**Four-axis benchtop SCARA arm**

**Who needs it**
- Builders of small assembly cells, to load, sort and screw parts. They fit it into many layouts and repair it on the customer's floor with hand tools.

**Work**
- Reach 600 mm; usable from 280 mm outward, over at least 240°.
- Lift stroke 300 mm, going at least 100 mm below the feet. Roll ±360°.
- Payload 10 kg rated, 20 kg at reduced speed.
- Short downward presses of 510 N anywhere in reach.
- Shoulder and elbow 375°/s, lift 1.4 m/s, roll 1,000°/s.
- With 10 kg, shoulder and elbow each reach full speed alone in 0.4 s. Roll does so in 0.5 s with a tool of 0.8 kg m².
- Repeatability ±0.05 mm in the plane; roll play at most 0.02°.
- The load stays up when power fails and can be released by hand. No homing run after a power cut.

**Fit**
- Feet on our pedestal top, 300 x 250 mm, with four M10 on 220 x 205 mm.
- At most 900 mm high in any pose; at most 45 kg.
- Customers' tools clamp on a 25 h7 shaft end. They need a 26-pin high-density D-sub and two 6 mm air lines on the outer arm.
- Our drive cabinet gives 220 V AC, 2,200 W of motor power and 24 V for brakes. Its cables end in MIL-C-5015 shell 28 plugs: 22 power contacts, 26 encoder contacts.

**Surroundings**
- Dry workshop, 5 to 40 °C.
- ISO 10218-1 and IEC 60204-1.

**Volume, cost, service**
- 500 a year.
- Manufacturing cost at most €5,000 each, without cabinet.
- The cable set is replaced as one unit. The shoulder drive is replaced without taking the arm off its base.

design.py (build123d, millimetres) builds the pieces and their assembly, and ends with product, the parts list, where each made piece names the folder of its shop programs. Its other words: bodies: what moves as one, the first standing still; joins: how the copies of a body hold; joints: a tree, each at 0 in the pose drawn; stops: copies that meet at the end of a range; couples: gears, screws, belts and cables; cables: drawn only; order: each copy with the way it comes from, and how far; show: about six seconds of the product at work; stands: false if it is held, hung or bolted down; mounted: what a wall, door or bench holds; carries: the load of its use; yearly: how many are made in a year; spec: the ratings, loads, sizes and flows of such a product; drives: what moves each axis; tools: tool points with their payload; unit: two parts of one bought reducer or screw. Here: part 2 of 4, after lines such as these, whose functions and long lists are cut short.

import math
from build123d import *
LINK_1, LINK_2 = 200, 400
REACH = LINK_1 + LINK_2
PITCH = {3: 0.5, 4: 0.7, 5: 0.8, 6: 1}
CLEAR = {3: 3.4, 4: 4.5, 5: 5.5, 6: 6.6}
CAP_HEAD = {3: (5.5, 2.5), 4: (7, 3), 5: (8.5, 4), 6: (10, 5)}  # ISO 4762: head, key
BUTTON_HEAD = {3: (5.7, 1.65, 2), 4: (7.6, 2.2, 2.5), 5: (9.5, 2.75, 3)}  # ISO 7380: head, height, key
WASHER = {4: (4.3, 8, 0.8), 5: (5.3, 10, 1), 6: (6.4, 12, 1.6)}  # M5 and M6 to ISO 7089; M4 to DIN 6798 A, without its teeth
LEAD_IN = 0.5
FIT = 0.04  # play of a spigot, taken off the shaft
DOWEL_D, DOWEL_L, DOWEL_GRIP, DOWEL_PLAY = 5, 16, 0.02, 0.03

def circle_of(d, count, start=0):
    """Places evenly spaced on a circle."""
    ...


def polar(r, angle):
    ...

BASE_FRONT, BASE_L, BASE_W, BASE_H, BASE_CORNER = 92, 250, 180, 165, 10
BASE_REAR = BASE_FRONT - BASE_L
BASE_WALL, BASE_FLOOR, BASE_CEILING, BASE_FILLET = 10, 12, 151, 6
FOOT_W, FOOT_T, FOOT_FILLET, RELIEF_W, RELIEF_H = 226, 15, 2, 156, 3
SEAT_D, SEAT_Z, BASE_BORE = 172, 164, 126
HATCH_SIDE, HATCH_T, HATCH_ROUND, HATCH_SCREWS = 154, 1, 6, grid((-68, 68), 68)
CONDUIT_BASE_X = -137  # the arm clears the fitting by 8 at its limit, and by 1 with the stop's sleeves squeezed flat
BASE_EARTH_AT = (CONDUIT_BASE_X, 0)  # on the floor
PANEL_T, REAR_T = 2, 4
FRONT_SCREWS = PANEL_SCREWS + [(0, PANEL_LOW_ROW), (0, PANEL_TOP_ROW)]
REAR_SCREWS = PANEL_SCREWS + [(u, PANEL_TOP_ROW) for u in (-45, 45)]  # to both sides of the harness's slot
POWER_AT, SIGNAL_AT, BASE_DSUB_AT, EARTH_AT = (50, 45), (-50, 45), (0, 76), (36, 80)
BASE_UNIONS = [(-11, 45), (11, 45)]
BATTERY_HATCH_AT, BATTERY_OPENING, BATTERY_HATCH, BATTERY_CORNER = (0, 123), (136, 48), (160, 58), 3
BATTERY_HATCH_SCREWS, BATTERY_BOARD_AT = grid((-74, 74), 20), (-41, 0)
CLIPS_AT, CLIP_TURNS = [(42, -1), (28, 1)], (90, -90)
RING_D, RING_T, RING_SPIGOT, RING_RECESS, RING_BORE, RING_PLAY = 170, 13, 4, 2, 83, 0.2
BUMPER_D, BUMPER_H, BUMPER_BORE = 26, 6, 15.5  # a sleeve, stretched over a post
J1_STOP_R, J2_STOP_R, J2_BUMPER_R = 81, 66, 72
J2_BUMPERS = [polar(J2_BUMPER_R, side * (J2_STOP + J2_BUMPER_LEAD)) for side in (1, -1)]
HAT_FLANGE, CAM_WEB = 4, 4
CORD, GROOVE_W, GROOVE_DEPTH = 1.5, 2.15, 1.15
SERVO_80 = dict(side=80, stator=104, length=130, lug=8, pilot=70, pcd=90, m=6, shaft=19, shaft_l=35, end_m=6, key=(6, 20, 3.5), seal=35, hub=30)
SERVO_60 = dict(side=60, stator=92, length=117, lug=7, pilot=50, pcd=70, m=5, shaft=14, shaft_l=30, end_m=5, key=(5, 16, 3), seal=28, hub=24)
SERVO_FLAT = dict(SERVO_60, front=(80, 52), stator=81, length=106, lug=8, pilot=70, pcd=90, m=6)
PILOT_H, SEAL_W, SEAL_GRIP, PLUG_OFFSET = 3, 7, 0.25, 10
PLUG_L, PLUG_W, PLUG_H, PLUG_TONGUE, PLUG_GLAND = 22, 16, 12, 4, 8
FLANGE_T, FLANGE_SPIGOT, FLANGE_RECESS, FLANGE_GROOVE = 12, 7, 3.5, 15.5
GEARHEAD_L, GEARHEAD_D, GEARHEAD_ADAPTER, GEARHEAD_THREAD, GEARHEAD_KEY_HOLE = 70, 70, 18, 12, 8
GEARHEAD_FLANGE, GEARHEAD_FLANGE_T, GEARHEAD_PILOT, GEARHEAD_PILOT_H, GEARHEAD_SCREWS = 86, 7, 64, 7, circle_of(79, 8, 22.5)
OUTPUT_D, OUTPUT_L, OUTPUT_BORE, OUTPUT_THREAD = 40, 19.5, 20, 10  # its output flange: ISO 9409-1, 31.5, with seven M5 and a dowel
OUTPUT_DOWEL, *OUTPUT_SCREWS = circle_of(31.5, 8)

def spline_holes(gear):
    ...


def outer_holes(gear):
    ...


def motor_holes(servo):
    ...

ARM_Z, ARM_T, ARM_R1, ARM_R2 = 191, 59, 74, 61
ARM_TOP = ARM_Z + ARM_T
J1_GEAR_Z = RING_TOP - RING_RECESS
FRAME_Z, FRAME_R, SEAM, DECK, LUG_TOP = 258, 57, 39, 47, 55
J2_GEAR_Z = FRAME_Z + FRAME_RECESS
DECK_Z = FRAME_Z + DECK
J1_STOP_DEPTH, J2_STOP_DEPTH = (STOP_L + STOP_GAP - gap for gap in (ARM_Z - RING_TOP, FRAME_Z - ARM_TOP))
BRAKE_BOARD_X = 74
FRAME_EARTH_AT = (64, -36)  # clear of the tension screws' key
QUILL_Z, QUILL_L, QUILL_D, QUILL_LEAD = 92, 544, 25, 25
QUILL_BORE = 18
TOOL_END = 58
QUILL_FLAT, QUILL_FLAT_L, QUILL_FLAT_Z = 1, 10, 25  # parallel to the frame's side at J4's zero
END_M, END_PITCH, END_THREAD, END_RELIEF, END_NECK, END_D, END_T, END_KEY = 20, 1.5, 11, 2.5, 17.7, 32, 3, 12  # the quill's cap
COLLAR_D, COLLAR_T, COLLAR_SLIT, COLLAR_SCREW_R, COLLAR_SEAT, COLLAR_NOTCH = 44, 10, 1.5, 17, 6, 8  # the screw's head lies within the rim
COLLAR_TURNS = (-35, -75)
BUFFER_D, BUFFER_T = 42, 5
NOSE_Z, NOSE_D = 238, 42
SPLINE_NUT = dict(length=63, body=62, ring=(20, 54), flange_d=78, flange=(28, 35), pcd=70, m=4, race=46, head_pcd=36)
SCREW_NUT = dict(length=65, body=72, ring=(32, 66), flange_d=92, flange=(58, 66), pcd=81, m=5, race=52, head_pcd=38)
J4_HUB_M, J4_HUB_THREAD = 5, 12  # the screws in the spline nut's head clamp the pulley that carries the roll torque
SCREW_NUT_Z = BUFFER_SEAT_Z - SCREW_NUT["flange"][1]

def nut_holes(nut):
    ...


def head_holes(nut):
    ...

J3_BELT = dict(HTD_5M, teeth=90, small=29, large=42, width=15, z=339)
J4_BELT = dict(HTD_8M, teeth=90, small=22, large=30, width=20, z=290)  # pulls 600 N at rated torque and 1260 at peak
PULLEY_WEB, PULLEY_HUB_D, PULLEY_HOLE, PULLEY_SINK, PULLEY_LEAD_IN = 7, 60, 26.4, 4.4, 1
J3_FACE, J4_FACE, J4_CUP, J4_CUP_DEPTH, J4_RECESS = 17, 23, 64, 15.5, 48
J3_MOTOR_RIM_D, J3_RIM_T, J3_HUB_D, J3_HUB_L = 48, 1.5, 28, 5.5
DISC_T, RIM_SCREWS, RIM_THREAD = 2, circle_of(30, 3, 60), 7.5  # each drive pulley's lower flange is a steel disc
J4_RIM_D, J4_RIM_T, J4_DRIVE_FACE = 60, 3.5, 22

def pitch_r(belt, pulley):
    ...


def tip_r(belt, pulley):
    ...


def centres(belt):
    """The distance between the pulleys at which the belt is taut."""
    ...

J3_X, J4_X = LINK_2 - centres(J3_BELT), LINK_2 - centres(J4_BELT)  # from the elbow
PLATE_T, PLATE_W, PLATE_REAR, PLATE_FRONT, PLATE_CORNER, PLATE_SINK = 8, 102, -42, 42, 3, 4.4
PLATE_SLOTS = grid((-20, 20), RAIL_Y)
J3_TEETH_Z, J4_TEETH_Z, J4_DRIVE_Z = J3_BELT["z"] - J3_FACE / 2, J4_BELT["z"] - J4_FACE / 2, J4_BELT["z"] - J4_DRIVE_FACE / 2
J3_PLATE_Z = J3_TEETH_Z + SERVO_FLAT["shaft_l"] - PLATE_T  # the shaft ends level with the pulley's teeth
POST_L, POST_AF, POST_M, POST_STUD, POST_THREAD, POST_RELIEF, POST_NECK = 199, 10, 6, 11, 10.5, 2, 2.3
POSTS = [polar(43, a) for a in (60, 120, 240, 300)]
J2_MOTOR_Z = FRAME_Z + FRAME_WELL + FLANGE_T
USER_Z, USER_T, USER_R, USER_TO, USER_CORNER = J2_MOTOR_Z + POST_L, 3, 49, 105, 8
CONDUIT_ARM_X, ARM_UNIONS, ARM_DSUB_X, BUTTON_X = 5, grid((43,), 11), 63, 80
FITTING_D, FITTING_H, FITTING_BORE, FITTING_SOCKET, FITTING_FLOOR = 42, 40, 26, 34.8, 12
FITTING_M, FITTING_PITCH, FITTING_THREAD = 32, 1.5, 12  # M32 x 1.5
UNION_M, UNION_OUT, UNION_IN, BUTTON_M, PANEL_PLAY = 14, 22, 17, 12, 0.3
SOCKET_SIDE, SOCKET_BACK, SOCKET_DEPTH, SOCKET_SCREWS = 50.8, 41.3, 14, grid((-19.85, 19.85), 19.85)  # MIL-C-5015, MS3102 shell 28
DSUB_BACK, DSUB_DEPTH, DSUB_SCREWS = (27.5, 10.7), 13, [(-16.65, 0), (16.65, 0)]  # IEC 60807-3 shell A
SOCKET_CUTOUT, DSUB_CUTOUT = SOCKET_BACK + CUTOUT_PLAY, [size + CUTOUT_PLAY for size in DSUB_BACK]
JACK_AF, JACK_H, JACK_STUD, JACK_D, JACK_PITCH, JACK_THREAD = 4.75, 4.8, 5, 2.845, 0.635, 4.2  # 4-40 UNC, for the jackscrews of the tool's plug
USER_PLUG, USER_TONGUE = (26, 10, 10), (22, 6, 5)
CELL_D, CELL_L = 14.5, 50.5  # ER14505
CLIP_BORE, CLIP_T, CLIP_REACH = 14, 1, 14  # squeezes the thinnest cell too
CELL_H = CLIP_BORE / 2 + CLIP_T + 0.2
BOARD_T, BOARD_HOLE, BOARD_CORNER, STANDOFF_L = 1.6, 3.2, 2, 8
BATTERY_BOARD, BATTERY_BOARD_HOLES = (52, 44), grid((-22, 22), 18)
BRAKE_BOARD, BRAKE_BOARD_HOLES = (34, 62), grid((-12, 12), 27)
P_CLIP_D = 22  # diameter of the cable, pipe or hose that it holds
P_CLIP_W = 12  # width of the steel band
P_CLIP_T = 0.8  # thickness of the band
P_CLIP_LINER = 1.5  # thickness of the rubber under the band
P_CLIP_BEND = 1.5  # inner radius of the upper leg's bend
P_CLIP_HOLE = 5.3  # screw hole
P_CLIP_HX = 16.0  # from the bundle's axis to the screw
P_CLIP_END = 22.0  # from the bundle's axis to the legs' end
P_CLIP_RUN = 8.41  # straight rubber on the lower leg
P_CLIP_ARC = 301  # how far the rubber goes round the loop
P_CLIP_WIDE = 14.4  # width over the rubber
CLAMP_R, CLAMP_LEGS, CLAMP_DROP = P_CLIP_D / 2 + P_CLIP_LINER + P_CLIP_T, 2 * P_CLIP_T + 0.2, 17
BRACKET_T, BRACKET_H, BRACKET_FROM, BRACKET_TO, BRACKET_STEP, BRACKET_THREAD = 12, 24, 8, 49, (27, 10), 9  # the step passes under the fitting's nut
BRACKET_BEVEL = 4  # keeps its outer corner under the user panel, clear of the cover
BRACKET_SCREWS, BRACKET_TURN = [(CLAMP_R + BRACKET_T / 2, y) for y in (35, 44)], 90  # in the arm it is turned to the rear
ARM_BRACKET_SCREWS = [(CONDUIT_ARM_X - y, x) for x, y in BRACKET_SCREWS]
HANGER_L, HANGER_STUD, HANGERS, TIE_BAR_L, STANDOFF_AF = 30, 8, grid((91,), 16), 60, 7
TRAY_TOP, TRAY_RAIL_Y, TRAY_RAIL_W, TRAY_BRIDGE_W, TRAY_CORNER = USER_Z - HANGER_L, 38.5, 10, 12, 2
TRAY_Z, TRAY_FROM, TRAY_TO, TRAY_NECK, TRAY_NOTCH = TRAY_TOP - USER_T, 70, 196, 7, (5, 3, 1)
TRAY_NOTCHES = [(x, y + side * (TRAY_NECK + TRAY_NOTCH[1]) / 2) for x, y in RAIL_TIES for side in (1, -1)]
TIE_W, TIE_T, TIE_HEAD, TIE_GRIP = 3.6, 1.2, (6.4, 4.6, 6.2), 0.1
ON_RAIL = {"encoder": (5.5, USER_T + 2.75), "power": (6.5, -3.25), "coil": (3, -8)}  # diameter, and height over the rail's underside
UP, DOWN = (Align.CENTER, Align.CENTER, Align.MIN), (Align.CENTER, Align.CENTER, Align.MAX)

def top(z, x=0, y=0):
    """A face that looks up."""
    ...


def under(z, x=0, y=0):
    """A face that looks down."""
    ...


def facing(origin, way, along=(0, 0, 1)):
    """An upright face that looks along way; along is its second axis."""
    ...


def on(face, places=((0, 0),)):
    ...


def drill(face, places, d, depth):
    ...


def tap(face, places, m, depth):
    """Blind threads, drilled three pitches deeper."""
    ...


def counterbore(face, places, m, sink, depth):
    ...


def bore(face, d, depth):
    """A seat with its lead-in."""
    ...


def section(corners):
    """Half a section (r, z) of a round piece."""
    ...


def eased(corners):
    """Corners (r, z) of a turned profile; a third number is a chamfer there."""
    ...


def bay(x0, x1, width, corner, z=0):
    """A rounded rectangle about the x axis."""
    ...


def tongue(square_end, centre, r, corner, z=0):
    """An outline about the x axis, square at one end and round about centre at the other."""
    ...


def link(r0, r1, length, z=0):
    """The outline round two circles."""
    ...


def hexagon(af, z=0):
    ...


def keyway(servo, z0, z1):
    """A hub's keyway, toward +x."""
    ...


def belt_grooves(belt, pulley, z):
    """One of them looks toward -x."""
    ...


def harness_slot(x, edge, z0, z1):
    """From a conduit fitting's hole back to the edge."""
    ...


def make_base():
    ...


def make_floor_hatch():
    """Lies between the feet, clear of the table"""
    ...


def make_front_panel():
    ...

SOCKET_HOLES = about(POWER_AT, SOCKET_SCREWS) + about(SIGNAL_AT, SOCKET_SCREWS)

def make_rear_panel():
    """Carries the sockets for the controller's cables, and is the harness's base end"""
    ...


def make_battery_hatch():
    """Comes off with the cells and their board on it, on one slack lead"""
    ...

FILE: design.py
# Pulleys; z = 0 is the lower end of the teeth
J3_SEAT, J4_SEAT = SCREW_NUT_Z - J3_TEETH_Z, NOSE_Z + SPLINE_NUT["length"] - J4_TEETH_Z
J4_RECESS_FLOOR = J4_SEAT + PULLEY_WEB - PULLEY_SINK
J3_HUB_TOP, J4_RIM_TOP, J4_WEB = J3_FACE + J3_RIM_T + J3_HUB_L, J4_DRIVE_FACE + J4_RIM_T, DECK_Z + PLATE_T - OUTPUT_L - J4_DRIVE_Z
J3_NUT_PULLEY = eased([
    (PULLEY_HOLE / 2, J3_SEAT - PULLEY_WEB), (PULLEY_HUB_D / 2, J3_SEAT - PULLEY_WEB, LEAD_IN), (PULLEY_HUB_D / 2, 0), (tip_r(J3_BELT, "large"), 0, PULLEY_LEAD_IN),
    (tip_r(J3_BELT, "large"), J3_FACE), (SCREW_NUT["race"] / 2, J3_FACE, LEAD_IN), (SCREW_NUT["race"] / 2, J3_SEAT), (PULLEY_HOLE / 2, J3_SEAT)])
J4_NUT_PULLEY = eased([
    (J4_CUP / 2, 0, LEAD_IN), (tip_r(J4_BELT, "large"), 0), (tip_r(J4_BELT, "large"), J4_FACE), (PULLEY_HUB_D / 2, J4_FACE), (PULLEY_HUB_D / 2, J4_SEAT + PULLEY_WEB, LEAD_IN),
    (J4_RECESS / 2, J4_SEAT + PULLEY_WEB, LEAD_IN), (J4_RECESS / 2, J4_RECESS_FLOOR), (PULLEY_HOLE / 2, J4_RECESS_FLOOR, LEAD_IN),
    (PULLEY_HOLE / 2, J4_SEAT), (SPLINE_NUT["race"] / 2, J4_SEAT), (SPLINE_NUT["race"] / 2, J4_CUP_DEPTH, LEAD_IN), (J4_CUP / 2, J4_CUP_DEPTH)])
J3_MOTOR_PULLEY = eased([
    (SERVO_FLAT["shaft"] / 2, 0), (tip_r(J3_BELT, "small"), 0), (tip_r(J3_BELT, "small"), J3_FACE), (J3_MOTOR_RIM_D / 2, J3_FACE), (J3_MOTOR_RIM_D / 2, J3_FACE + J3_RIM_T),
    (J3_HUB_D / 2, J3_FACE + J3_RIM_T), (J3_HUB_D / 2, J3_HUB_TOP, LEAD_IN), (SERVO_FLAT["shaft"] / 2, J3_HUB_TOP, LEAD_IN)])
J4_DRIVE_PULLEY = eased([
    (OUTPUT_BORE / 2, 0), (tip_r(J4_BELT, "small"), 0), (tip_r(J4_BELT, "small"), J4_DRIVE_FACE), (J4_RIM_D / 2, J4_DRIVE_FACE, LEAD_IN), (J4_RIM_D / 2, J4_RIM_TOP, LEAD_IN),
    (OUTPUT_D / 2, J4_RIM_TOP, LEAD_IN), (OUTPUT_D / 2, J4_WEB), (OUTPUT_BORE / 2, J4_WEB, LEAD_IN)])


def make_j3_nut_pulley():
    """Has no flange: it is lowered into the belt's loop, which the motor's pulley guides."""
    with BuildPart() as pulley:
        revolve(section(J3_NUT_PULLEY))
        extrude(belt_grooves(J3_BELT, "large", 0), J3_FACE, mode=Mode.SUBTRACT)
        counterbore(under(J3_SEAT - PULLEY_WEB), head_holes(SCREW_NUT), 4, PULLEY_SINK, PULLEY_WEB)
    return pulley.part


def make_j4_nut_pulley():
    with BuildPart() as pulley:
        revolve(section(J4_NUT_PULLEY))
        extrude(belt_grooves(J4_BELT, "large", 0), J4_FACE, mode=Mode.SUBTRACT)
        drill(top(J4_RECESS_FLOOR), head_holes(SPLINE_NUT), CLEAR[J4_HUB_M], PULLEY_WEB - PULLEY_SINK)
    return pulley.part


def make_j3_motor_pulley():
    """Keyed; it slides up the shaft until its lower flange meets the shaft's end."""
    with BuildPart() as pulley:
        revolve(section(J3_MOTOR_PULLEY))
        extrude(belt_grooves(J3_BELT, "small", 0), J3_FACE, mode=Mode.SUBTRACT)
        keyway(SERVO_FLAT, 0, J3_HUB_TOP)
        tap(under(0), RIM_SCREWS, 3, RIM_THREAD)
    return pulley.part


def make_pulley_flange():
    """The lower flange of the J3 motor's pulley; the end screw clamps it to the shaft's end, which fixes the pulley's height."""
    with BuildPart() as flange:
        Cylinder(J3_MOTOR_RIM_D / 2, DISC_T, align=UP)
        Hole(CLEAR[SERVO_FLAT["end_m"]] / 2)
        drill(top(DISC_T), RIM_SCREWS, CLEAR[3], DISC_T)
    return flange.part


def make_j4_drive_pulley():
    """Centred on the gearhead's output flange, dowelled, and screwed against its face."""
    with BuildPart() as pulley:
        revolve(section(J4_DRIVE_PULLEY))
        extrude(belt_grooves(J4_BELT, "small", 0), J4_DRIVE_FACE, mode=Mode.SUBTRACT)
        drill(top(J4_WEB), OUTPUT_SCREWS, CLEAR[5], J4_WEB)
        drill(top(J4_WEB), [OUTPUT_DOWEL], DOWEL_D + DOWEL_PLAY, J4_WEB)
    return pulley.part


def make_j4_pulley_flange():
    """The lower flange of the J4 drive pulley, and the washer of its screws."""
    with BuildPart() as flange:
        Cylinder(J4_RIM_D / 2, DISC_T, align=UP)
        Hole(OUTPUT_BORE / 2)
        drill(top(DISC_T), OUTPUT_SCREWS, CLEAR[5], DISC_T)
    return flange.part


COLLAR_PROFILE = eased([(QUILL_D / 2, 0, LEAD_IN), (COLLAR_D / 2, 0, LEAD_IN), (COLLAR_D / 2, COLLAR_T, LEAD_IN), (QUILL_D / 2, COLLAR_T, LEAD_IN)])


def collar_face(y):
    return facing((COLLAR_SCREW_R, y, COLLAR_T / 2), (0, -1, 0))


def make_collar():
    with BuildPart() as collar:
        revolve(section(COLLAR_PROFILE))
        Box(COLLAR_D, COLLAR_SLIT, COLLAR_T, align=(Align.MIN, Align.CENTER, Align.MIN), mode=Mode.SUBTRACT)
        with BuildSketch(collar_face(-COLLAR_SEAT)):
            SlotCenterPoint((COLLAR_D / 4, 0), (0, 0), COLLAR_NOTCH)
        extrude(amount=COLLAR_D / 2, mode=Mode.SUBTRACT)
        drill(collar_face(-COLLAR_SEAT), [(0, 0)], CLEAR[4], COLLAR_SEAT)
        drill(collar_face(0), [(0, 0)], 4, COLLAR_D / 2)
    return collar.part


END_PROFILE = eased([(END_KEY / 2, -END_THREAD), (END_M / 2, -END_THREAD, 1), (END_M / 2, 0), (END_D / 2, 0), (END_D / 2, END_T, LEAD_IN), (END_KEY / 2, END_T, LEAD_IN)])


def make_quill_cap():
    """Screwed into the quill's top, it backs the collar on which the load hangs at the lower stop; tubes pass through its hexagon."""
    with BuildPart() as cap:
        revolve(section(END_PROFILE))
        revolve(section([(END_NECK / 2, -END_RELIEF), (END_M / 2, -END_RELIEF), (END_M / 2, 0), (END_NECK / 2, 0)]), mode=Mode.SUBTRACT)
        extrude(hexagon(END_KEY, -END_THREAD), END_THREAD + END_T, mode=Mode.SUBTRACT)
    return cap.part


def make_post():
    """Hexagon bar with an M6 stud below and an M5 hole on top"""
    with BuildPart() as post:
        extrude(hexagon(POST_AF), POST_L)
        revolve(section(eased([(0, 0), (0, -POST_STUD), (POST_M / 2, -POST_STUD, LEAD_IN), (POST_M / 2, -POST_RELIEF), (POST_NECK, -POST_RELIEF), (POST_NECK, 0)])))
        tap(top(POST_L), [(0, 0)], 5, POST_THREAD)
    return post.part


ARM_DSUB_SCREWS = [(ARM_DSUB_X, u) for u, _ in DSUB_SCREWS]


def make_user_panel():
    """Takes the conduit's pull, so that the cover carries none"""
    with BuildPart() as panel:
        extrude(tongue(USER_TO, 0, USER_R, USER_CORNER), USER_T)
        drill(top(USER_T), POSTS, CLEAR[5], USER_T)
        drill(top(USER_T), [(CONDUIT_ARM_X, 0)], FITTING_M + PANEL_PLAY, USER_T)
        harness_slot(CONDUIT_ARM_X, -USER_R, 0, USER_T)
        drill(top(USER_T), ARM_UNIONS, UNION_M + PANEL_PLAY, USER_T)
        drill(top(USER_T), [(BUTTON_X, 0)], BUTTON_M + PANEL_PLAY, USER_T)
        with Locations((ARM_DSUB_X, 0)):
            Box(*DSUB_CUTOUT[::-1], USER_T, align=UP, mode=Mode.SUBTRACT)
        drill(top(USER_T), ARM_DSUB_SCREWS, 3, USER_T)
        drill(top(USER_T), ARM_BRACKET_SCREWS + HANGERS, CLEAR[4], USER_T)
    return panel.part


# The bracket lies flat: x runs out from the bundle's axis, y up to the face that it hangs on, and the clamp sits under it.
BRACKET_OUTLINE = [(BRACKET_FROM, -BRACKET_H), (BRACKET_TO, -BRACKET_H), (BRACKET_TO, 0), (BRACKET_STEP[0], 0), (BRACKET_STEP[0], -BRACKET_STEP[1]), (BRACKET_FROM, -BRACKET_STEP[1])]
BRACKET_FOOT, BRACKET_HOLES, BRACKET_FILLET = Plane((0, 0, 0), x_dir=(1, 0, 0), z_dir=(0, 1, 0)), [(y, CLAMP_R - x) for x, y in BRACKET_SCREWS], 4.5


def make_clamp_bracket():
    """Hangs beside each conduit fitting and carries the harness's clamp, so that the conduit's pull and twist end there"""
    with BuildPart() as bracket:
        with BuildSketch() as outline:
            Polygon(*BRACKET_OUTLINE, align=None)
            fillet(outline.vertices().sort_by_distance(BRACKET_OUTLINE[4])[0], BRACKET_FILLET)
        extrude(amount=BRACKET_T)
        chamfer(bracket.edges().group_by(Axis.X)[-1].sort_by(Axis.Z)[-1], BRACKET_BEVEL)
        drill(top(BRACKET_T), [(P_CLIP_HX, -CLAMP_DROP)], 5, BRACKET_T)
        tap(BRACKET_FOOT, BRACKET_HOLES, 4, BRACKET_THREAD)
    return bracket.part


def tray_outline():
    inner, outer = TRAY_RAIL_Y - TRAY_RAIL_W / 2, TRAY_RAIL_Y + TRAY_RAIL_W / 2
    rear, front = HANGERS[0][0] - TRAY_BRIDGE_W / 2, HANGERS[0][0] + TRAY_BRIDGE_W / 2
    return [(TRAY_FROM, -outer), (TRAY_TO, -outer), (TRAY_TO, -inner), (front, -inner), (front, outer), (TRAY_FROM, outer), (TRAY_FROM, inner), (rear, inner), (rear, -inner), (TRAY_FROM, -inner)]


def make_cable_tray():
    """Two rails on a bridge; the cable ties lie in their notches"""
    with BuildPart() as tray:
        with BuildSketch() as outline:
            Polygon(*tray_outline(), align=None)
            fillet(outline.vertices(), TRAY_CORNER)
            with Locations(*TRAY_NOTCHES):
                RectangleRounded(*TRAY_NOTCH, mode=Mode.SUBTRACT)
        extrude(amount=USER_T)
        drill(top(USER_T), HANGERS, CLEAR[4], USER_T)
    return tray.part


def bare_board(size, holes):
    with BuildPart() as board:
        extrude(bay(-size[0] / 2, size[0] / 2, size[1], BOARD_CORNER), BOARD_T)
        drill(top(BOARD_T), holes, BOARD_HOLE, BOARD_T)
    return board.part


def make_battery_board():
    """Either cell keeps all four encoders counting while the other is changed"""
    return bare_board(BATTERY_BOARD, BATTERY_BOARD_HOLES)


def make_brake_board():
    """Joins the controller's brake output and the release button for both brakes, and lets their coils' current die quickly"""
    return bare_board(BRAKE_BOARD, BRAKE_BOARD_HOLES)


# ================================================================ bought: reducers
def race(gear):
    """Radius and height of the crossed rollers' circle, and half the diagonal of their raceway."""
    return gear["spline_d"] / 2 + 0.5, (gear["ring_from"] + gear["length"] - HAT_FLANGE) / 2, gear["roller"] / math.sqrt(2)


def seal_groove(bore_d, z0, z1):
    r = (bore_d + CORD) / 2
    return section([(r - GROOVE_W / 2, z0), (r + GROOVE_W / 2, z0), (r + GROOVE_W / 2, z1), (r - GROOVE_W / 2, z1)])


def make_circular_spline(gear):
    """With the inner ring of the crossed roller bearing."""
    r, z, half = race(gear)
    teeth, outside, end = gear["cam_r"] + gear["wall"] + 0.05, (gear["spline_d"] - FIT) / 2, gear["length"] - HAT_FLANGE - 1
    with BuildPart() as spline:
        revolve(section(eased([
            (teeth, 0), (outside, 0, LEAD_IN), (outside, z - half + r - outside), (r - half, z), (outside, z + half - r + outside), (outside, end),
            (teeth + 2, end), (teeth + 2, gear["teeth"]), (teeth, gear["teeth"])])))
        revolve(seal_groove(gear["seals"][0], 0, GROOVE_DEPTH), mode=Mode.SUBTRACT)
        drill(under(0), spline_holes(gear), gear["m"], gear["thread"])
    return spline.part


def make_outer_ring(gear):
    r, z, half = race(gear)
    outside, end = (gear["d"] - FIT) / 2, gear["length"] - HAT_FLANGE
    with BuildPart() as ring:
        revolve(section(eased([
            (r + 0.5, gear["ring_from"]), (outside, gear["ring_from"], LEAD_IN), (outside, end), (r + 0.5, end),
            (r + 0.5, z + half - 0.5), (r + half, z), (r + 0.5, z - half + 0.5)])))
        drill(top(end), outer_holes(gear), CLEAR[gear["m"]], end)
    return ring.part


def make_crossed_rollers(gear):
    """The rollers in their cage, as one ring."""
    r, z, half = race(gear)
    with BuildPart() as rollers:
        revolve(section([(r - half + 0.02, z), (r, z - half + 0.02), (r + half - 0.02, z), (r, z + half - 0.02)]))
    return rollers.part


def make_flexspline(gear):
    inside, outside, end = gear["cam_r"] + 0.03, gear["cam_r"] + gear["wall"], gear["length"]
    rim, brim, skin = (gear["d"] - FIT) / 2, gear["spline_d"] / 2 + 1, end - HAT_FLANGE / 2
    with BuildPart() as hat:
        revolve(section(eased([
            (inside, 1), (outside, 1), (outside, skin - gear["wall"]), (brim, skin - gear["wall"]), (brim, end - HAT_FLANGE), (rim, end - HAT_FLANGE),
            (rim, end, LEAD_IN), (brim, end), (brim, skin), (inside, skin)])))
        revolve(seal_groove(gear["seals"][1], end - GROOVE_DEPTH, end), mode=Mode.SUBTRACT)
        drill(top(end), outer_holes(gear), CLEAR[gear["m"]], HAT_FLANGE)
    return hat.part


def make_wave_generator(gear, servo, motor_gap):
    """Cam with its flexible bearing, on a hub bored for the motor; the end screw draws its web onto the shaft."""
    shaft_end, hub_from = servo["shaft_l"] - motor_gap, FLANGE_T + 1 - motor_gap
    cam, hub, end = gear["cam_r"], servo["hub"] / 2, gear["teeth"] - 2
    with BuildPart() as generator:
        revolve(section(eased([
            (servo["shaft"] / 2, hub_from, LEAD_IN), (hub, hub_from), (hub, 2), (cam - 9, 2), (cam - 9, 4), (cam - 2, 4), (cam - 2, 2), (cam, 2, LEAD_IN), (cam, end, LEAD_IN),
            (cam - 2, end), (cam - 2, end - 2), (cam - 9, end - 2), (cam - 9, end), (hub, end), (hub, shaft_end + CAM_WEB),
            (CLEAR[servo["end_m"]] / 2, shaft_end + CAM_WEB), (CLEAR[servo["end_m"]] / 2, shaft_end), (servo["shaft"] / 2, shaft_end)])))
        keyway(servo, hub_from, shaft_end)
    return generator.part


def make_o_ring(bore_d):
    with BuildPart() as ring:
        Torus((bore_d + CORD) / 2, CORD / 2)
    return ring.part


def make_lip_seal(servo):
    shaft, rim = servo["shaft"] / 2, (servo["seal"] + SEAL_GRIP) / 2
    with BuildPart() as seal:
        revolve(section([(shaft + 1, 0), (rim, 0), (rim, SEAL_W), (rim - 1.5, SEAL_W), (rim - 1.5, 1.5), (shaft + 2.5, 1.5), (shaft + 2, 6), (shaft + 0.8, 6), (shaft - 0.1, 5)]))
    return seal.part


# ================================================================ bought: motors, gearhead, belts
def servo_outline(servo, side, z):
    """The square frame, hollowed at its corners for the flange screws."""
    with BuildSketch(top(z)) as outline:
        RectangleRounded(side, side, 4)
        with PolarLocations(servo["pcd"] / 2 + 5, 4, start_angle=45):
            SlotCenterToCenter(10, CAP_HEAD[servo["m"]][0] + 2, mode=Mode.SUBTRACT)
    return outline.sketch


def plug_faces(servo):
    """The power socket and the encoder socket, on the motor's +x side."""
    heights = servo["stator"] - 16, (servo["stator"] + servo["length"]) / 2
    return [facing((servo["side"] / 2, side * PLUG_OFFSET, z), (1, 0, 0)) for side, z in zip((-1, 1), heights)]


def plug_socket(face):
    with Locations(face):
        Box(10.1, 10.1, PLUG_TONGUE, align=DOWN, mode=Mode.SUBTRACT)
    drill(face, [(0, 0)], 3, PLUG_TONGUE + 5)


def make_servo_stator(servo):
    body = servo["side"], servo["stator"]
    front = servo.get("front", body)
    with BuildPart() as stator:
        extrude(bay(-front[0] / 2, front[0] / 2, front[0], 4), servo["lug"])
        for side, end in sorted({front, body}):
            extrude(servo_outline(servo, side, servo["lug"]), end - servo["lug"])
        Cylinder((servo["pilot"] - FIT) / 2, PILOT_H, align=DOWN)
        chamfer(stator.edges().group_by(Axis.Z)[0], LEAD_IN)
        drill(top(servo["lug"]), motor_holes(servo), CLEAR[servo["m"]], servo["lug"])
        drill(top(servo["stator"]), [(0, 0)], servo["shaft"] + FIT, servo["stator"] + PILOT_H)
        drill(top(servo["stator"] - 14), [(0, 0)], servo["side"] / 2 + 1, servo["stator"] - 28)
        plug_socket(plug_faces(servo)[0])
    return stator.part


def key_face(servo):
    """The floor of a shaft's key seat."""
    _, length, depth = servo["key"]
    return Plane((servo["shaft"] / 2 - depth, 0, 1 + length / 2 - servo["shaft_l"]), x_dir=(0, 0, 1), z_dir=(1, 0, 0))


def key_outline(servo, face):
    with BuildSketch(face) as outline:
        SlotOverall(servo["key"][1], servo["key"][0])
    return outline.sketch


def make_servo_rotor(servo):
    shaft, core, end = (servo["shaft"] - 0.01) / 2, servo["side"] / 4, servo["stator"]
    with BuildPart() as rotor:
        revolve(section(eased([
            (0, -servo["shaft_l"]), (shaft, -servo["shaft_l"], LEAD_IN), (shaft, 14.05), (core, 14.05), (core, end - 14.05), (shaft, end - 14.05),
            (shaft, end + 8), (core - 2, end + 8), (core - 2, end + 10), (0, end + 10)])))  # the encoder's disc is at the rear end
        extrude(key_outline(servo, key_face(servo)), servo["key"][0], mode=Mode.SUBTRACT)
        drill(under(-servo["shaft_l"]), [(0, 0)], servo["end_m"], 14)
    return rotor.part


def make_servo_encoder(servo):
    with BuildPart() as encoder:
        extrude(servo_outline(servo, servo["side"], servo["stator"]), servo["length"] - servo["stator"])
        drill(under(servo["stator"]), [(0, 0)], servo["side"] / 2, 18)
        plug_socket(plug_faces(servo)[1])
    return encoder.part


def make_key(servo):
    """DIN 6885 A"""
    with BuildPart() as key:
        extrude(key_outline(servo, Plane.XY), servo["key"][0])
    return key.part


def make_plug():
    """Angled plug; its lead leaves along +x."""
    with BuildPart() as plug:
        extrude(bay(-PLUG_L / 2, PLUG_L / 2, PLUG_W, 2), PLUG_H)
        Box(10, 10, PLUG_TONGUE, align=DOWN)
        with Locations(facing((PLUG_L / 2, 0, PLUG_H / 2), (1, 0, 0))):
            Cylinder(5, PLUG_GLAND, align=UP)
        drill(top(PLUG_H), [(0, 0)], CLEAR[3], PLUG_H + PLUG_TONGUE)
    return plug.part


def make_gearhead_case():
    side, adapter = SERVO_FLAT["front"][0], GEARHEAD_L - GEARHEAD_ADAPTER
    with BuildPart() as case:
        Cylinder(GEARHEAD_D / 2, adapter, align=UP)
        Cylinder(GEARHEAD_FLANGE / 2, GEARHEAD_FLANGE_T, align=UP)
        Cylinder((GEARHEAD_PILOT - FIT) / 2, GEARHEAD_PILOT_H, align=DOWN)
        chamfer(case.edges().group_by(Axis.Z)[0], LEAD_IN)
        extrude(bay(-side / 2, side / 2, side, 4, adapter), GEARHEAD_ADAPTER)
        bore(top(GEARHEAD_L), SERVO_FLAT["pilot"], FLANGE_RECESS)
        drill(top(GEARHEAD_L), [(0, 0)], SERVO_FLAT["hub"] + FIT, GEARHEAD_L - 12)
        drill(top(26), [(0, 0)], 44, 14)
        drill(top(12), [(0, 0)], OUTPUT_D, 12 + GEARHEAD_PILOT_H)
        drill(facing((side / 2, 0, adapter + GEARHEAD_KEY_HOLE), (1, 0, 0)), [(0, 0)], GEARHEAD_KEY_HOLE, side / 2)  # for the key of the input's clamp
        drill(top(GEARHEAD_L), motor_holes(SERVO_FLAT), SERVO_FLAT["m"], GEARHEAD_THREAD)
        drill(under(0), GEARHEAD_SCREWS, 4, GEARHEAD_FLANGE_T)
    return case.part


def make_gearhead_output():
    """The planet carrier with its flange."""
    flange, face = (OUTPUT_D - FIT) / 2, under(-OUTPUT_L)
    with BuildPart() as output:
        revolve(section(eased([(0, -OUTPUT_L), (flange, -OUTPUT_L, LEAD_IN), (flange, 12.05), (21.5, 12.05), (21.5, 25.95), (4.1, 25.95), (4.1, 15), (0, 15)])))
        bore(face, OUTPUT_BORE, OUTPUT_THREAD)
        drill(face, OUTPUT_SCREWS, 5, OUTPUT_THREAD)
        drill(face, [OUTPUT_DOWEL], DOWEL_D - DOWEL_GRIP, DOWEL_L / 2)
    return output.part


def make_gearhead_input():
    """The sun pinion, on a hub that clamps the motor's shaft; the clamp's slit and screw are inside the unit"""
    shaft, shaft_end, end, hub = SERVO_FLAT["shaft"] / 2, GEARHEAD_L - SERVO_FLAT["shaft_l"], GEARHEAD_L - 4, SERVO_FLAT["hub"] / 2
    with BuildPart() as sun:
        revolve(section([(0, 15.1), (4, 15.1), (4, 26.05), (hub, 26.05), (hub, end), (shaft, end), (shaft, shaft_end), (0, shaft_end)]))
        keyway(SERVO_FLAT, shaft_end, end)
    return sun.part


def make_belt(belt):
    """Round the nut's pulley at the origin and the small one toward -x."""
    r1, r2, span = pitch_r(belt, "small"), pitch_r(belt, "large"), centres(belt)
    wrap = math.pi / 2 + math.asin((r2 - r1) / span)
    run, length = span * math.sin(wrap), belt["teeth"] * belt["pitch"]

    def at(s, out):
        """The place s along the pitch line from its front end, and out from that line."""
        side, s = (1, s) if s <= length / 2 else (-1, length - s)
        straight = min(max(s - r2 * wrap, 0), run)
        if straight < run:
            angle = min(s / r2, wrap)
            return (r2 + out) * math.cos(angle) - straight * math.sin(wrap), side * ((r2 + out) * math.sin(angle) + straight * math.cos(wrap))
        angle = math.pi - (length / 2 - s) / r1
        return (r1 + out) * math.cos(angle) - span, side * (r1 + out) * math.sin(angle)

    def spread(s, out):
        """Round a pulley, a tooth that keeps its width takes up more of the pitch line."""
        from_front = min(s, length - s)
        r = r2 if from_front < r2 * wrap else r1 if from_front > r2 * wrap + run else None
        return r / (r + out) if r else 1

    # a tooth, as places along the belt and under its land: root fillet, round tip, root fillet
    height, tip, root = belt["tooth"]
    turn = math.acos((root + tip - height) / (root + tip))
    half = (root + tip) * math.sin(turn)
    flank = [(half - root * math.sin(angle), root * (1 - math.cos(angle))) for angle in (turn, turn / 2, 0)]
    tooth = [(u, -belt["land"] - depth) for u, depth in [(-u, depth) for u, depth in flank[::-1]] + [(0, height)] + flank]
    teeth = [[at(s + u * spread(s, out), out) for u, out in tooth] for s in range(0, length, belt["pitch"])]
    edges = []
    for points, following in zip(teeth, teeth[1:] + teeth[:1]):
        edges += [Edge.make_three_point_arc(*points[k:k + 3]) for k in (0, 2, 4)] + [Edge.make_line(points[-1], following[0])]
    with BuildPart() as loop:
        with BuildSketch():
            with Locations((-span, 0)):
                add(link(r1 + belt["back"], r2 + belt["back"], span))
            add(Face(Wire(edges)), mode=Mode.SUBTRACT)
        extrude(amount=belt["width"] / 2, both=True)
    return loop.part


# ================================================================ bought: ball screw spline
QUILL_THREAD_END = QUILL_L - END_THREAD - 2 * END_PITCH


def make_quill():
    """Hollow, with the screw's helix and four straight spline grooves; the tool end is 25 h7 with a flat and without the helix, the top is tapped."""
    r, first = QUILL_D / 2 - 0.005, TOOL_END + 10
    with BuildPart() as turn:
        with BuildLine():
            helix = Helix(QUILL_LEAD, QUILL_LEAD, r + 0.5)
        with BuildSketch(Plane.XZ):
            with Locations((r + 0.5, 0)):
                Circle(1.8)
        sweep(path=helix, is_frenet=True)
    with BuildPart() as quill:
        revolve(section(eased([(QUILL_BORE / 2, 0), (r, 0, LEAD_IN), (r, QUILL_L, LEAD_IN), (END_M / 2, QUILL_L), (END_M / 2, QUILL_THREAD_END), (QUILL_BORE / 2, QUILL_THREAD_END)])), clean=False)
        for z in range(first, QUILL_L, QUILL_LEAD):
            add(Pos(0, 0, z) * turn.part, mode=Mode.SUBTRACT, clean=False)
        with PolarLocations(r + 0.8, 4, start_angle=45):
            Cylinder(1.6, QUILL_L, align=UP, mode=Mode.SUBTRACT)
        with Locations((0, QUILL_D / 2, QUILL_FLAT_Z)):
            Box(QUILL_D, 2 * QUILL_FLAT, QUILL_FLAT_L, mode=Mode.SUBTRACT)
    return quill.part


BALL = 4


def ball_rows(nut, grow):
    z0, z1 = nut["ring"]
    with BuildSketch(Plane.XZ) as rows:
        with Locations((nut["race"] / 2 + 1, z0 + 9), (nut["race"] / 2 + 1, z1 - 9)):
            Circle(BALL / 2 + grow)
    return rows.sketch


def make_nut_ring(nut):
    """The flanged outer ring of a rotary nut's two-row bearing."""
    (z0, z1), (f0, f1), body = nut["ring"], nut["flange"], (nut["body"] - FIT) / 2
    with BuildPart() as ring:
        revolve(section(eased([(nut["race"] / 2 + 2, z0), (body, z0, LEAD_IN), (body, z1), (nut["race"] / 2 + 2, z1)])))
        revolve(section([(body - 1, f0), (nut["flange_d"] / 2, f0), (nut["flange_d"] / 2, f1), (body - 1, f1)]))
        revolve(ball_rows(nut, 0.02), mode=Mode.SUBTRACT)
        drill(top(f1), nut_holes(nut), CLEAR[nut["m"]], f1 - f0)
    return ring.part


def make_nut_balls(nut):
    """Both rows of balls in their cage, as one ring."""
    r, (z0, z1) = nut["race"] / 2 + 1, nut["ring"]
    with BuildPart() as balls:
        revolve(ball_rows(nut, 0))
        revolve(section([(r - 0.4, z0 + 9), (r + 0.4, z0 + 9), (r + 0.4, z1 - 9), (r - 0.4, z1 - 9)]))
    return balls.part


def make_spline_nut():
    nut, inside = SPLINE_NUT, QUILL_D / 2 + 0.02
    head = (nut["race"] - FIT) / 2
    with BuildPart() as spline:
        revolve(section(eased([(inside, 0), (NOSE_D / 2, 0), (NOSE_D / 2, nut["ring"][0]), (head, nut["ring"][0]), (head, nut["length"], LEAD_IN), (inside, nut["length"])])))
        revolve(ball_rows(nut, 0.02), mode=Mode.SUBTRACT)
        with PolarLocations(QUILL_D / 2 + 0.8, 4, start_angle=45):  # rows of balls in the quill's grooves
            Cylinder(1.58, nut["length"], align=UP)
        drill(top(nut["length"]), head_holes(nut), J4_HUB_M, J4_HUB_THREAD)
    return spline.part


def make_screw_nut():
    nut, inside = SCREW_NUT, QUILL_D / 2 + 0.02
    head = (nut["race"] - FIT) / 2
    with BuildPart() as screw:
        revolve(section(eased([(inside, 0), (head, 0, LEAD_IN), (head, nut["length"], LEAD_IN), (inside, nut["length"])])))
        revolve(ball_rows(nut, 0.02), mode=Mode.SUBTRACT)
        drill(under(0), head_holes(nut), 4, 10)
    return screw.part


def make_quill_buffer():
    with BuildPart() as buffer:
        Cylinder(BUFFER_D / 2, BUFFER_T, align=UP)
        Hole(QUILL_D / 2 + 0.5)
    return buffer.part


def make_bumper():
    with BuildPart() as bumper:
        Cylinder(BUMPER_D / 2, BUMPER_H, align=UP)
        Hole(BUMPER_BORE / 2)
    return bumper.part

# ================================================================ bought: fittings and electrics
def make_conduit_fitting():
    with BuildPart() as fitting:
        Cylinder(FITTING_D / 2, FITTING_H, align=UP)
        chamfer(fitting.edges().group_by(Axis.Z)[-1], 1)
        with PolarLocations(FITTING_D / 2 + 0.8, 12):  # grip flutes
            with Locations((0, 0, 14)):
                Cylinder(2, FITTING_H, align=UP, mode=Mode.SUBTRACT)
        revolve(section([(FITTING_D / 2 - 1.5, 8), (FITTING_D, 8), (FITTING_D, 11), (FITTING_D / 2 - 1.5, 11)]), mode=Mode.SUBTRACT)
        Cylinder(FITTING_M / 2, FITTING_THREAD, align=DOWN)
        drill(top(FITTING_H), [(0, 0)], FITTING_SOCKET, FITTING_H - FITTING_FLOOR)
        Hole(FITTING_BORE / 2)
    return fitting.part


def make_p_clip_band():
    r, b = P_CLIP_D / 2 + P_CLIP_LINER + P_CLIP_T / 2, P_CLIP_BEND + P_CLIP_T / 2  # to the middle of the band: the loop, the upper leg's bend
    zl, zu = r + P_CLIP_T / 2, 1.5 * P_CLIP_T + 0.2
    fall = math.asin((zl - zu - b) / (r + b))
    xb = (r + b) * math.cos(fall)
    deg = math.degrees(fall)
    with BuildPart() as band:
        with BuildLine(Plane.XZ) as path:
            Line((P_CLIP_END, P_CLIP_T / 2), (0, P_CLIP_T / 2))
            CenterArc((0, zl), r, -90, -270 - deg)
            CenterArc((xb, zu + b), b, 180 - deg, 90 + deg)
            Line((xb, zu), (P_CLIP_END, zu))
        with BuildSketch(Plane(origin=(P_CLIP_END, 0, P_CLIP_T / 2), x_dir=(0, 1, 0), z_dir=(-1, 0, 0))):
            Rectangle(P_CLIP_W, P_CLIP_T)
        sweep(path=path.line)
        with Locations((P_CLIP_HX, 0)):
            Cylinder(P_CLIP_HOLE / 2, 10, mode=Mode.SUBTRACT)
        fillet(band.edges().filter_by(Axis.Z).group_by(Axis.X)[-1], 0.4 * P_CLIP_W)  # the legs' rounded ends
    return band.part


def make_p_clip_liner():
    r = P_CLIP_D / 2 + P_CLIP_LINER  # the band's inside
    zl = r + P_CLIP_T
    with BuildPart() as liner:
        with BuildSketch(Plane.YZ) as channel:  # a channel that grips the band's edges
            with Locations((0, (P_CLIP_T + P_CLIP_LINER - 0.8) / 2)):
                Rectangle(P_CLIP_WIDE, P_CLIP_T + P_CLIP_LINER + 0.8)
            with Locations((0, P_CLIP_T / 2)):
                Rectangle(P_CLIP_W + 0.1, P_CLIP_T + 0.1, mode=Mode.SUBTRACT)
            with Locations((0, -0.5)):
                Rectangle(P_CLIP_W - 4, 1.2, mode=Mode.SUBTRACT)
        extrude(amount=P_CLIP_RUN)
        revolve(channel.sketch, axis=Axis((0, 0, zl), (0, 1, 0)), revolution_arc=P_CLIP_ARC)
        split(bisect_by=Plane.XY)  # the screw presses the lips flat on the face below
    return liner.part


def drawn_round(circles, grow):
    """The outline round circles (x, y, r) that are listed anticlockwise, grown by grow."""
    spans = []
    for (x0, y0, r0), (x1, y1, r1) in zip(circles, circles[1:] + circles[:1]):
        normal = Vector(polar(1, math.degrees(math.atan2(y1 - y0, x1 - x0) - math.acos((r0 - r1) / math.hypot(x1 - x0, y1 - y0)))))
        spans.append((Vector(x0, y0) + normal * (r0 + grow), Vector(x1, y1) + normal * (r1 + grow)))
    with BuildSketch() as outline:
        with BuildLine():
            for (start, end), (following, _) in zip(spans, spans[1:] + spans[:1]):
                Line(start, end)
                if (following - end).length > 1e-6:
                    TangentArc(end, following, tangent=end - start)
        make_face()
    return outline.sketch


def make_cable_tie(circles, head):
    """Drawn tight round a carrier's corners and its leads; the head lies on the first of them, toward the angle head."""
    (x, y, r), (length, height, width) = circles[0], TIE_HEAD
    with BuildPart() as tie:
        extrude(drawn_round(circles, TIE_T), TIE_W / 2, both=True)
        extrude(drawn_round(circles, 0), TIE_W / 2, both=True, mode=Mode.SUBTRACT)
        with Locations(Pos(x, y) * Rot(0, 0, head) * Pos(r + TIE_T / 2, 0)):
            Box(height, length, width, align=(Align.MIN, Align.CENTER, Align.CENTER))
    return tie.part


def make_rail_tie():
    encoder, power, coil = [(0, z, d / 2 - TIE_GRIP) for d, z in ON_RAIL.values()]
    neck = TRAY_NECK / 2
    return make_cable_tie([encoder, (-neck, USER_T, 0), (-neck, 0, 0), power, coil, power, (neck, 0, 0), (neck, USER_T, 0)], 90)


def on_bar(d, angle):
    return polar((STANDOFF_AF + d) / 2, angle)


def make_bar_tie(leads):
    lying = [(*on_bar(d, angle), d / 2 - TIE_GRIP) for d, angle in leads.values()]
    angles = [angle for _, angle in leads.values()]
    corners = [(*polar(STANDOFF_AF / math.sqrt(3), angle), 0) for angle in range(angles[-1] + 90, angles[0] + 271, 60)]
    return make_cable_tie(lying + corners, angles[0])


def make_lock_nut(m, af, height):
    with BuildPart() as nut:
        extrude(hexagon(af), height)
        Hole(m / 2)
    return nut.part


def make_air_union():
    """Bulkhead union with a push-in collet for 6 mm tube at each end."""
    with BuildPart() as union:
        revolve(section([
            (0, -UNION_IN), (5.5, -UNION_IN), (5.5, 2 - UNION_IN), (UNION_M / 2, 2 - UNION_IN), (UNION_M / 2, 2), (6.5, 2), (6.5, UNION_OUT - 3.5),
            (4.5, UNION_OUT - 3.5), (4.5, UNION_OUT - 1.5), (6, UNION_OUT - 1.5), (6, UNION_OUT), (0, UNION_OUT)]))
        extrude(hexagon(17), 5)
        Hole(2)
        for mouth in (top(UNION_OUT), under(-UNION_IN)):
            drill(mouth, [(0, 0)], 6.1, 13)
    return union.part


def make_flange_socket(contacts):
    with BuildPart() as socket:
        extrude(bay(-SOCKET_SIDE / 2, SOCKET_SIDE / 2, SOCKET_SIDE, 5), 3)
        Cylinder(22, 19, align=UP)
        Cylinder(SOCKET_BACK / 2, SOCKET_DEPTH, align=DOWN)
        drill(top(19), [(0, 0)], 39, 12)
        with Locations((0, 19, 7)):  # key
            Box(3, 3, 12, align=UP)
        with Locations(*on(top(7), circle_of(29, contacts - 8) + circle_of(15, 7) + [(0, 0)])):
            Cylinder(0.8, 7, align=UP)
        drill(top(3), SOCKET_SCREWS, CLEAR[3], 3)
    return socket.part


def user_tongue(z, play=0):
    """Its slanted ends key the user plug."""
    with BuildSketch(top(z)) as outline:
        Trapezoid(USER_TONGUE[0] + play, USER_TONGUE[1] + play, 80)
    return outline.sketch


def make_user_socket():
    with BuildPart() as socket:
        extrude(bay(-19.6, 19.6, 12.5, 1.5), 1)
        with BuildSketch(top(1)) as shell:
            Trapezoid(25.2, 7.9, 80)
            fillet(shell.vertices(), 2)
        extrude(amount=6)
        Box(*DSUB_BACK, DSUB_DEPTH, align=DOWN)
        drill(top(7), [(2.3 * (k - (count - 1) / 2), y) for y, count in ((-2, 9), (0, 9), (2, 8)) for k in range(count)], 1, 4)
        drill(top(1), DSUB_SCREWS, CLEAR[3], 1)
        extrude(user_tongue(-DSUB_DEPTH, 0.1), USER_TONGUE[2], mode=Mode.SUBTRACT)
    return socket.part


def make_user_plug():
    """Ends the user cable, and latches into the socket's back."""
    with BuildPart() as plug:
        Box(*USER_PLUG, align=DOWN)
        extrude(user_tongue(0), USER_TONGUE[2])
    return plug.part


def make_jack_post():
    with BuildPart() as post:
        extrude(hexagon(JACK_AF), JACK_H)
        revolve(section(eased([(0, 0), (0, -JACK_STUD), (1.5, -JACK_STUD, 0.3), (1.5, 0)])))
        drill(top(JACK_H), [(0, 0)], JACK_D, JACK_THREAD)
    return post.part


BUTTON_DEPTH, BUTTON_TABS, BUTTON_TRAVEL = 18, 5, 1.5


def make_release_switch():
    with BuildPart() as body:
        revolve(section(eased([(0, -BUTTON_DEPTH), (5, -BUTTON_DEPTH), (5, -12), (BUTTON_M / 2, -12), (BUTTON_M / 2, 0), (7, 0), (7, 1.5, 0.8), (4.6, 1.5), (4.6, -2.6), (0, -2.6)])))
        with Locations((-2.5, 0, -BUTTON_DEPTH), (2.5, 0, -BUTTON_DEPTH)):
            Box(0.5, 2.2, BUTTON_TABS, align=DOWN)
        with Locations((0, 0, 2 - BUTTON_DEPTH - BUTTON_TABS)):
            Cylinder(0.6, 6, rotation=(0, 90, 0), mode=Mode.SUBTRACT)
    return body.part


def make_release_button():
    with BuildPart() as button:
        with Locations((0, 0, -1)):
            Cylinder(4.5, 2.8, align=UP)
        fillet(button.edges().sort_by(Axis.Z)[-1], 0.25)
    return button.part


def make_button_nut():
    with BuildPart() as nut:
        extrude(hexagon(14, -2), -3)
        Hole(BUTTON_M / 2 + 0.04)
    return nut.part


def make_cell():
    with BuildPart() as cell:
        Cylinder(CELL_D / 2, CELL_L)
        fillet(cell.edges().filter_by(GeomType.CIRCLE), 1)
    return cell.part


def make_cell_clip():
    """P-clip; the screw is at the origin and the cell lies along y."""
    with BuildPart() as clip:
        with BuildSketch(Plane.XZ):
            with Locations((-5, 0)):
                Rectangle(CLIP_REACH + 5, 2 * CLIP_T, align=Align.MIN)
            with Locations((CLIP_REACH, CELL_H)):
                Circle(CLIP_BORE / 2 + CLIP_T)
                Circle(CLIP_BORE / 2, mode=Mode.SUBTRACT)
        extrude(amount=6, both=True)
        drill(top(2 * CLIP_T), [(0, 0)], CLEAR[4], 2 * CLIP_T)
    return clip.part


LUG_T, LUG_REACH = 0.8, 16


def make_earth_lug():
    with BuildPart() as lug:
        Cylinder(4, LUG_T, align=UP)
        Box(10, 4, LUG_T, align=(Align.MIN, Align.CENTER, Align.MIN))
        with Locations(facing((8, 0, 2.2), (1, 0, 0))):
            Cylinder(2.1, LUG_REACH - 8, align=UP)
        drill(top(LUG_T), [(0, 0)], 4.3, LUG_T)
    return lug.part


# ================================================================ bought: fasteners
STANDOFF_THREAD = 10


def make_standoff(m, af, length, stud=0):
    """Without a stud, both ends are tapped."""
    with BuildPart() as standoff:
        Cylinder(0.59 * af, length, align=UP)
        chamfer(standoff.edges().filter_by(GeomType.CIRCLE), 0.08 * af)
        with BuildSketch():
            RegularPolygon(af / 2, 6, major_radius=False, rotation=30)
        extrude(amount=length, mode=Mode.INTERSECT)
        drill(top(length), [(0, 0)], m, min(length - 2, STANDOFF_THREAD))
        neck, run_out = m / 2 - 0.65 * PITCH[m], 1.5 * PITCH[m]
        if stud:
            revolve(section(eased([(0, 0), (0, -stud), (m / 2, -stud, 0.6 * PITCH[m]), (m / 2, -run_out), (neck, -run_out), (neck, 0)])))
        else:
            drill(under(0), [(0, 0)], m, STANDOFF_THREAD)
    return standoff.part


def make_cap_screw(m, length):
    head, key = CAP_HEAD[m]
    with BuildPart() as screw:
        revolve(section(eased([(0, -length), (m / 2, -length, m / 10), (m / 2, 0), (head / 2, 0), (head / 2, m, m / 12), (0, m)])))
        extrude(hexagon(key, m), -0.55 * m, mode=Mode.SUBTRACT)
    return screw.part


def make_button_screw(m, length):
    head, height, key = BUTTON_HEAD[m]
    with BuildPart() as screw:
        with BuildSketch(Plane.XZ):
            with BuildLine():
                Polyline((0.65 * key, height), (0, height), (0, -length), (0.4 * m, -length), (m / 2, m / 10 - length), (m / 2, 0), (head / 2, 0), (head / 2, 0.15 * height))
                RadiusArc((head / 2, 0.15 * height), (0.65 * key, height), -0.6 * head)
            make_face()
        revolve()
        extrude(hexagon(key, height), -0.6 * height, mode=Mode.SUBTRACT)
    return screw.part


def make_washer(m):
    hole, d, t = WASHER[m]
    with BuildPart() as washer:
        Cylinder(d / 2, t, align=UP)
        Hole(hole / 2)
    return washer.part


def make_dowel(d, length):
    with BuildPart() as dowel:
        Cylinder(d / 2, length, align=UP)
        chamfer(dowel.edges().filter_by(GeomType.CIRCLE), d / 10)
    return dowel.part


# ================================================================ where the pieces stand
FRONT_FACE, REAR_FACE = facing((BASE_FRONT, 0, 0), (1, 0, 0)), facing((BASE_REAR, 0, 0), (-1, 0, 0))
FLIP = Rot(180, 0, 0)
REAR_OUT = Location(REAR_FACE.offset(REAR_T))
J1_MOTOR_Z = SEAT_Z - RING_SPIGOT - FLANGE_T
J1_GEAR, J2_GEAR = Pos(0, 0, J1_GEAR_Z), Pos(LINK_1, 0, J2_GEAR_Z) * FLIP
J1_GAP, J2_GAP = J1_GEAR_Z - J1_MOTOR_Z, J2_MOTOR_Z - J2_GEAR_Z
ARM, FRAME = Pos(0, 0, ARM_Z), Pos(LINK_1, 0, FRAME_Z)
J3_PLATE, J4_PLATE = Pos(LINK_1 + J3_X, 0, J3_PLATE_Z), Pos(LINK_1 + J4_X, 0, DECK_Z)
GEARHEAD = J4_PLATE * Pos(0, 0, PLATE_T)
# The shafts stand with their keys toward +x; each motor's frame is turned to give its leads room.
J1_SHAFT, J2_SHAFT = Pos(0, 0, J1_MOTOR_Z) * FLIP, Pos(LINK_1, 0, J2_MOTOR_Z)
J3_SHAFT, J4_SHAFT = J3_PLATE * Pos(0, 0, PLATE_T), GEARHEAD * Pos(0, 0, GEARHEAD_L)
J1_MOTOR, J2_MOTOR, J3_MOTOR, J4_MOTOR = (shaft * Rot(0, 0, turn) for shaft, turn in ((J1_SHAFT, 180), (J2_SHAFT, 180), (J3_SHAFT, -90), (J4_SHAFT, 90)))
J3_PULLEY, J4_PULLEY = Pos(LINK_1 + J3_X, 0, J3_TEETH_Z), Pos(LINK_1 + J4_X, 0, J4_DRIVE_Z)
SPLINE_AT, SCREW_AT, HOUSING = Pos(REACH, 0, NOSE_Z), Pos(REACH, 0, SCREW_NUT_Z), Pos(REACH, 0, DECK_Z)
COLLARS = [Pos(REACH, 0, QUILL_Z + z) * Rot(0, 0, turn) for z, turn in zip((TOOL_END, QUILL_L - COLLAR_T), COLLAR_TURNS)]
USER, USER_TOP = Pos(LINK_1, 0, USER_Z), Pos(LINK_1, 0, USER_Z + USER_T)
STOP_POSTS = [Location(under(ARM_Z + J1_STOP_DEPTH, J1_STOP_R)), Location(under(FRAME_Z + J2_STOP_DEPTH, LINK_1 + J2_STOP_R)), *on(top(ARM_TOP - J2_STOP_DEPTH, LINK_1), J2_BUMPERS)]
BUMPERS = [Location(under(ARM_Z - k * BUMPER_H, J1_STOP_R)) for k in (0, 1)] + on(top(ARM_TOP, LINK_1), J2_BUMPERS)
J3_WASHERS, J4_WASHERS = (on(Plane(plate * Pos(0, 0, PLATE_T)), PLATE_SLOTS) for plate in (J3_PLATE, J4_PLATE))
BATTERY_DOOR = REAR_OUT * Pos(*BATTERY_HATCH_AT)
BATTERY_SEAT = BATTERY_DOOR * Pos(*BATTERY_BOARD_AT) * FLIP
BRAKE_BOARD_SEAT = Pos(LINK_1 + BRAKE_BOARD_X, 0, DECK_Z)
CLIPS = [BATTERY_DOOR * Pos(*place) * Rot(0, 0, turn) * FLIP for place, turn in zip(CLIPS_AT, CLIP_TURNS)]
EARTH_SEATS = [Location(REAR_FACE) * Pos(*EARTH_AT) * FLIP, Pos(LINK_1, 0, DECK_Z) * Pos(*FRAME_EARTH_AT) * Rot(0, 0, 180), Pos(*BASE_EARTH_AT, BASE_FLOOR) * Rot(0, 0, -90)]
EARTH_LUGS = [seat * Pos(0, 0, WASHER[4][2]) for seat in EARTH_SEATS]
USER_SOCKETS = [REAR_OUT * Pos(*BASE_DSUB_AT), USER_TOP * Pos(ARM_DSUB_X, 0) * Rot(0, 0, 90)]
BRACKETS = [place * Location(facing((CLAMP_R, 0, 0), (1, 0, 0))) for place in (Pos(CONDUIT_BASE_X, 0, BASE_CEILING), USER * Pos(CONDUIT_ARM_X, 0) * Rot(0, 0, BRACKET_TURN))]
CLAMPS = [bracket * Pos(0, -CLAMP_DROP) * FLIP for bracket in BRACKETS]
CLAMP_WASHERS = [clamp * Pos(P_CLIP_HX, 0, CLAMP_LEGS) for clamp in CLAMPS]


def plugs(kind):
    """The four motors' power plugs (0) or encoder plugs (1), each turned the way its lead leaves."""
    motors = ((J1_MOTOR, SERVO_80, (180, 0)), (J2_MOTOR, SERVO_60, (90, 90)), (J3_MOTOR, SERVO_FLAT, (180, 180)), (J4_MOTOR, SERVO_FLAT, (0, 0)))
    return [motor * Location(plug_faces(servo)[kind]) * Rot(0, 0, turns[kind]) for motor, servo, turns in motors]


def lifted(places, height):
    return [place * Pos(0, 0, height) for place in places]


def copies(piece, places, frame=Pos()):
    return [piece.moved(frame * place) for place in places]


if __name__ == "__main__":
    assembly = Compound(children=[
        Pos() * make_base(),  # Base-1
        Location(FRONT_FACE) * make_front_panel(),  # Front panel-1
        Location(REAR_FACE) * make_rear_panel(),  # Rear panel-1
        *copies(make_button_screw(4, 10), on(FRONT_FACE.offset(PANEL_T), FRONT_SCREWS) + on(REAR_FACE.offset(REAR_T), REAR_SCREWS)),  # Panel screw
        Pos(0, 0, RELIEF_H - HATCH_T) * make_floor_hatch(),  # Floor hatch-1
        *copies(make_button_screw(3, 6), on(under(RELIEF_H - HATCH_T), HATCH_SCREWS)),  # Hatch screw
        REAR_OUT * Pos(*POWER_AT) * make_flange_socket(22),  # Power socket-1
        REAR_OUT * Pos(*SIGNAL_AT) * make_flange_socket(26),  # Encoder socket-1
        *copies(make_cap_screw(3, 6), on(top(3), SOCKET_HOLES), REAR_OUT),  # Socket screw
        *copies(make_user_socket(), USER_SOCKETS),  # User socket
        *copies(make_jack_post(), [socket * place for socket in USER_SOCKETS for place in on(top(1), DSUB_SCREWS)]),  # Jack post
        *copies(make_user_plug(), lifted(USER_SOCKETS, -DSUB_DEPTH)),  # User plug
        BATTERY_DOOR * make_battery_hatch(),  # Battery hatch-1
        *copies(make_button_screw(3, 8), on(top(REAR_T), BATTERY_HATCH_SCREWS), BATTERY_DOOR),  # Battery hatch screw
        *copies(make_air_union(), on(Plane(REAR_OUT), BASE_UNIONS) + on(Plane(USER_TOP), ARM_UNIONS)),  # Air union
        *copies(make_lock_nut(UNION_M, 17, 4), lifted(on(REAR_FACE, BASE_UNIONS) + on(Plane(USER), ARM_UNIONS), -4)),  # Union nut
        *copies(make_standoff(3, 5.5, STANDOFF_L, REAR_T), on(Plane(BATTERY_SEAT), BATTERY_BOARD_HOLES) + on(Plane(BRAKE_BOARD_SEAT), BRAKE_BOARD_HOLES)),  # Board standoff
        BATTERY_SEAT * Pos(0, 0, STANDOFF_L) * make_battery_board(),  # Battery board-1
        BRAKE_BOARD_SEAT * Pos(0, 0, STANDOFF_L) * make_brake_board(),  # Brake board-1
        *copies(make_cap_screw(3, 6), lifted(on(Plane(BATTERY_SEAT), BATTERY_BOARD_HOLES) + on(Plane(BRAKE_BOARD_SEAT), BRAKE_BOARD_HOLES), STANDOFF_L + BOARD_T)),  # Board screw
        *copies(make_cell_clip(), CLIPS),  # Cell clip
        *copies(make_cell(), [clip * Pos(CLIP_REACH, 0, CELL_H) * Rot(90, 0, 0) for clip in CLIPS]),  # Cell
        *copies(make_cap_screw(4, 6), lifted(CLIPS, 2 * CLIP_T)),  # Clip screw
        *copies(make_washer(4), EARTH_SEATS),  # Earth washer
        *copies(make_earth_lug(), EARTH_LUGS),  # Earth lug
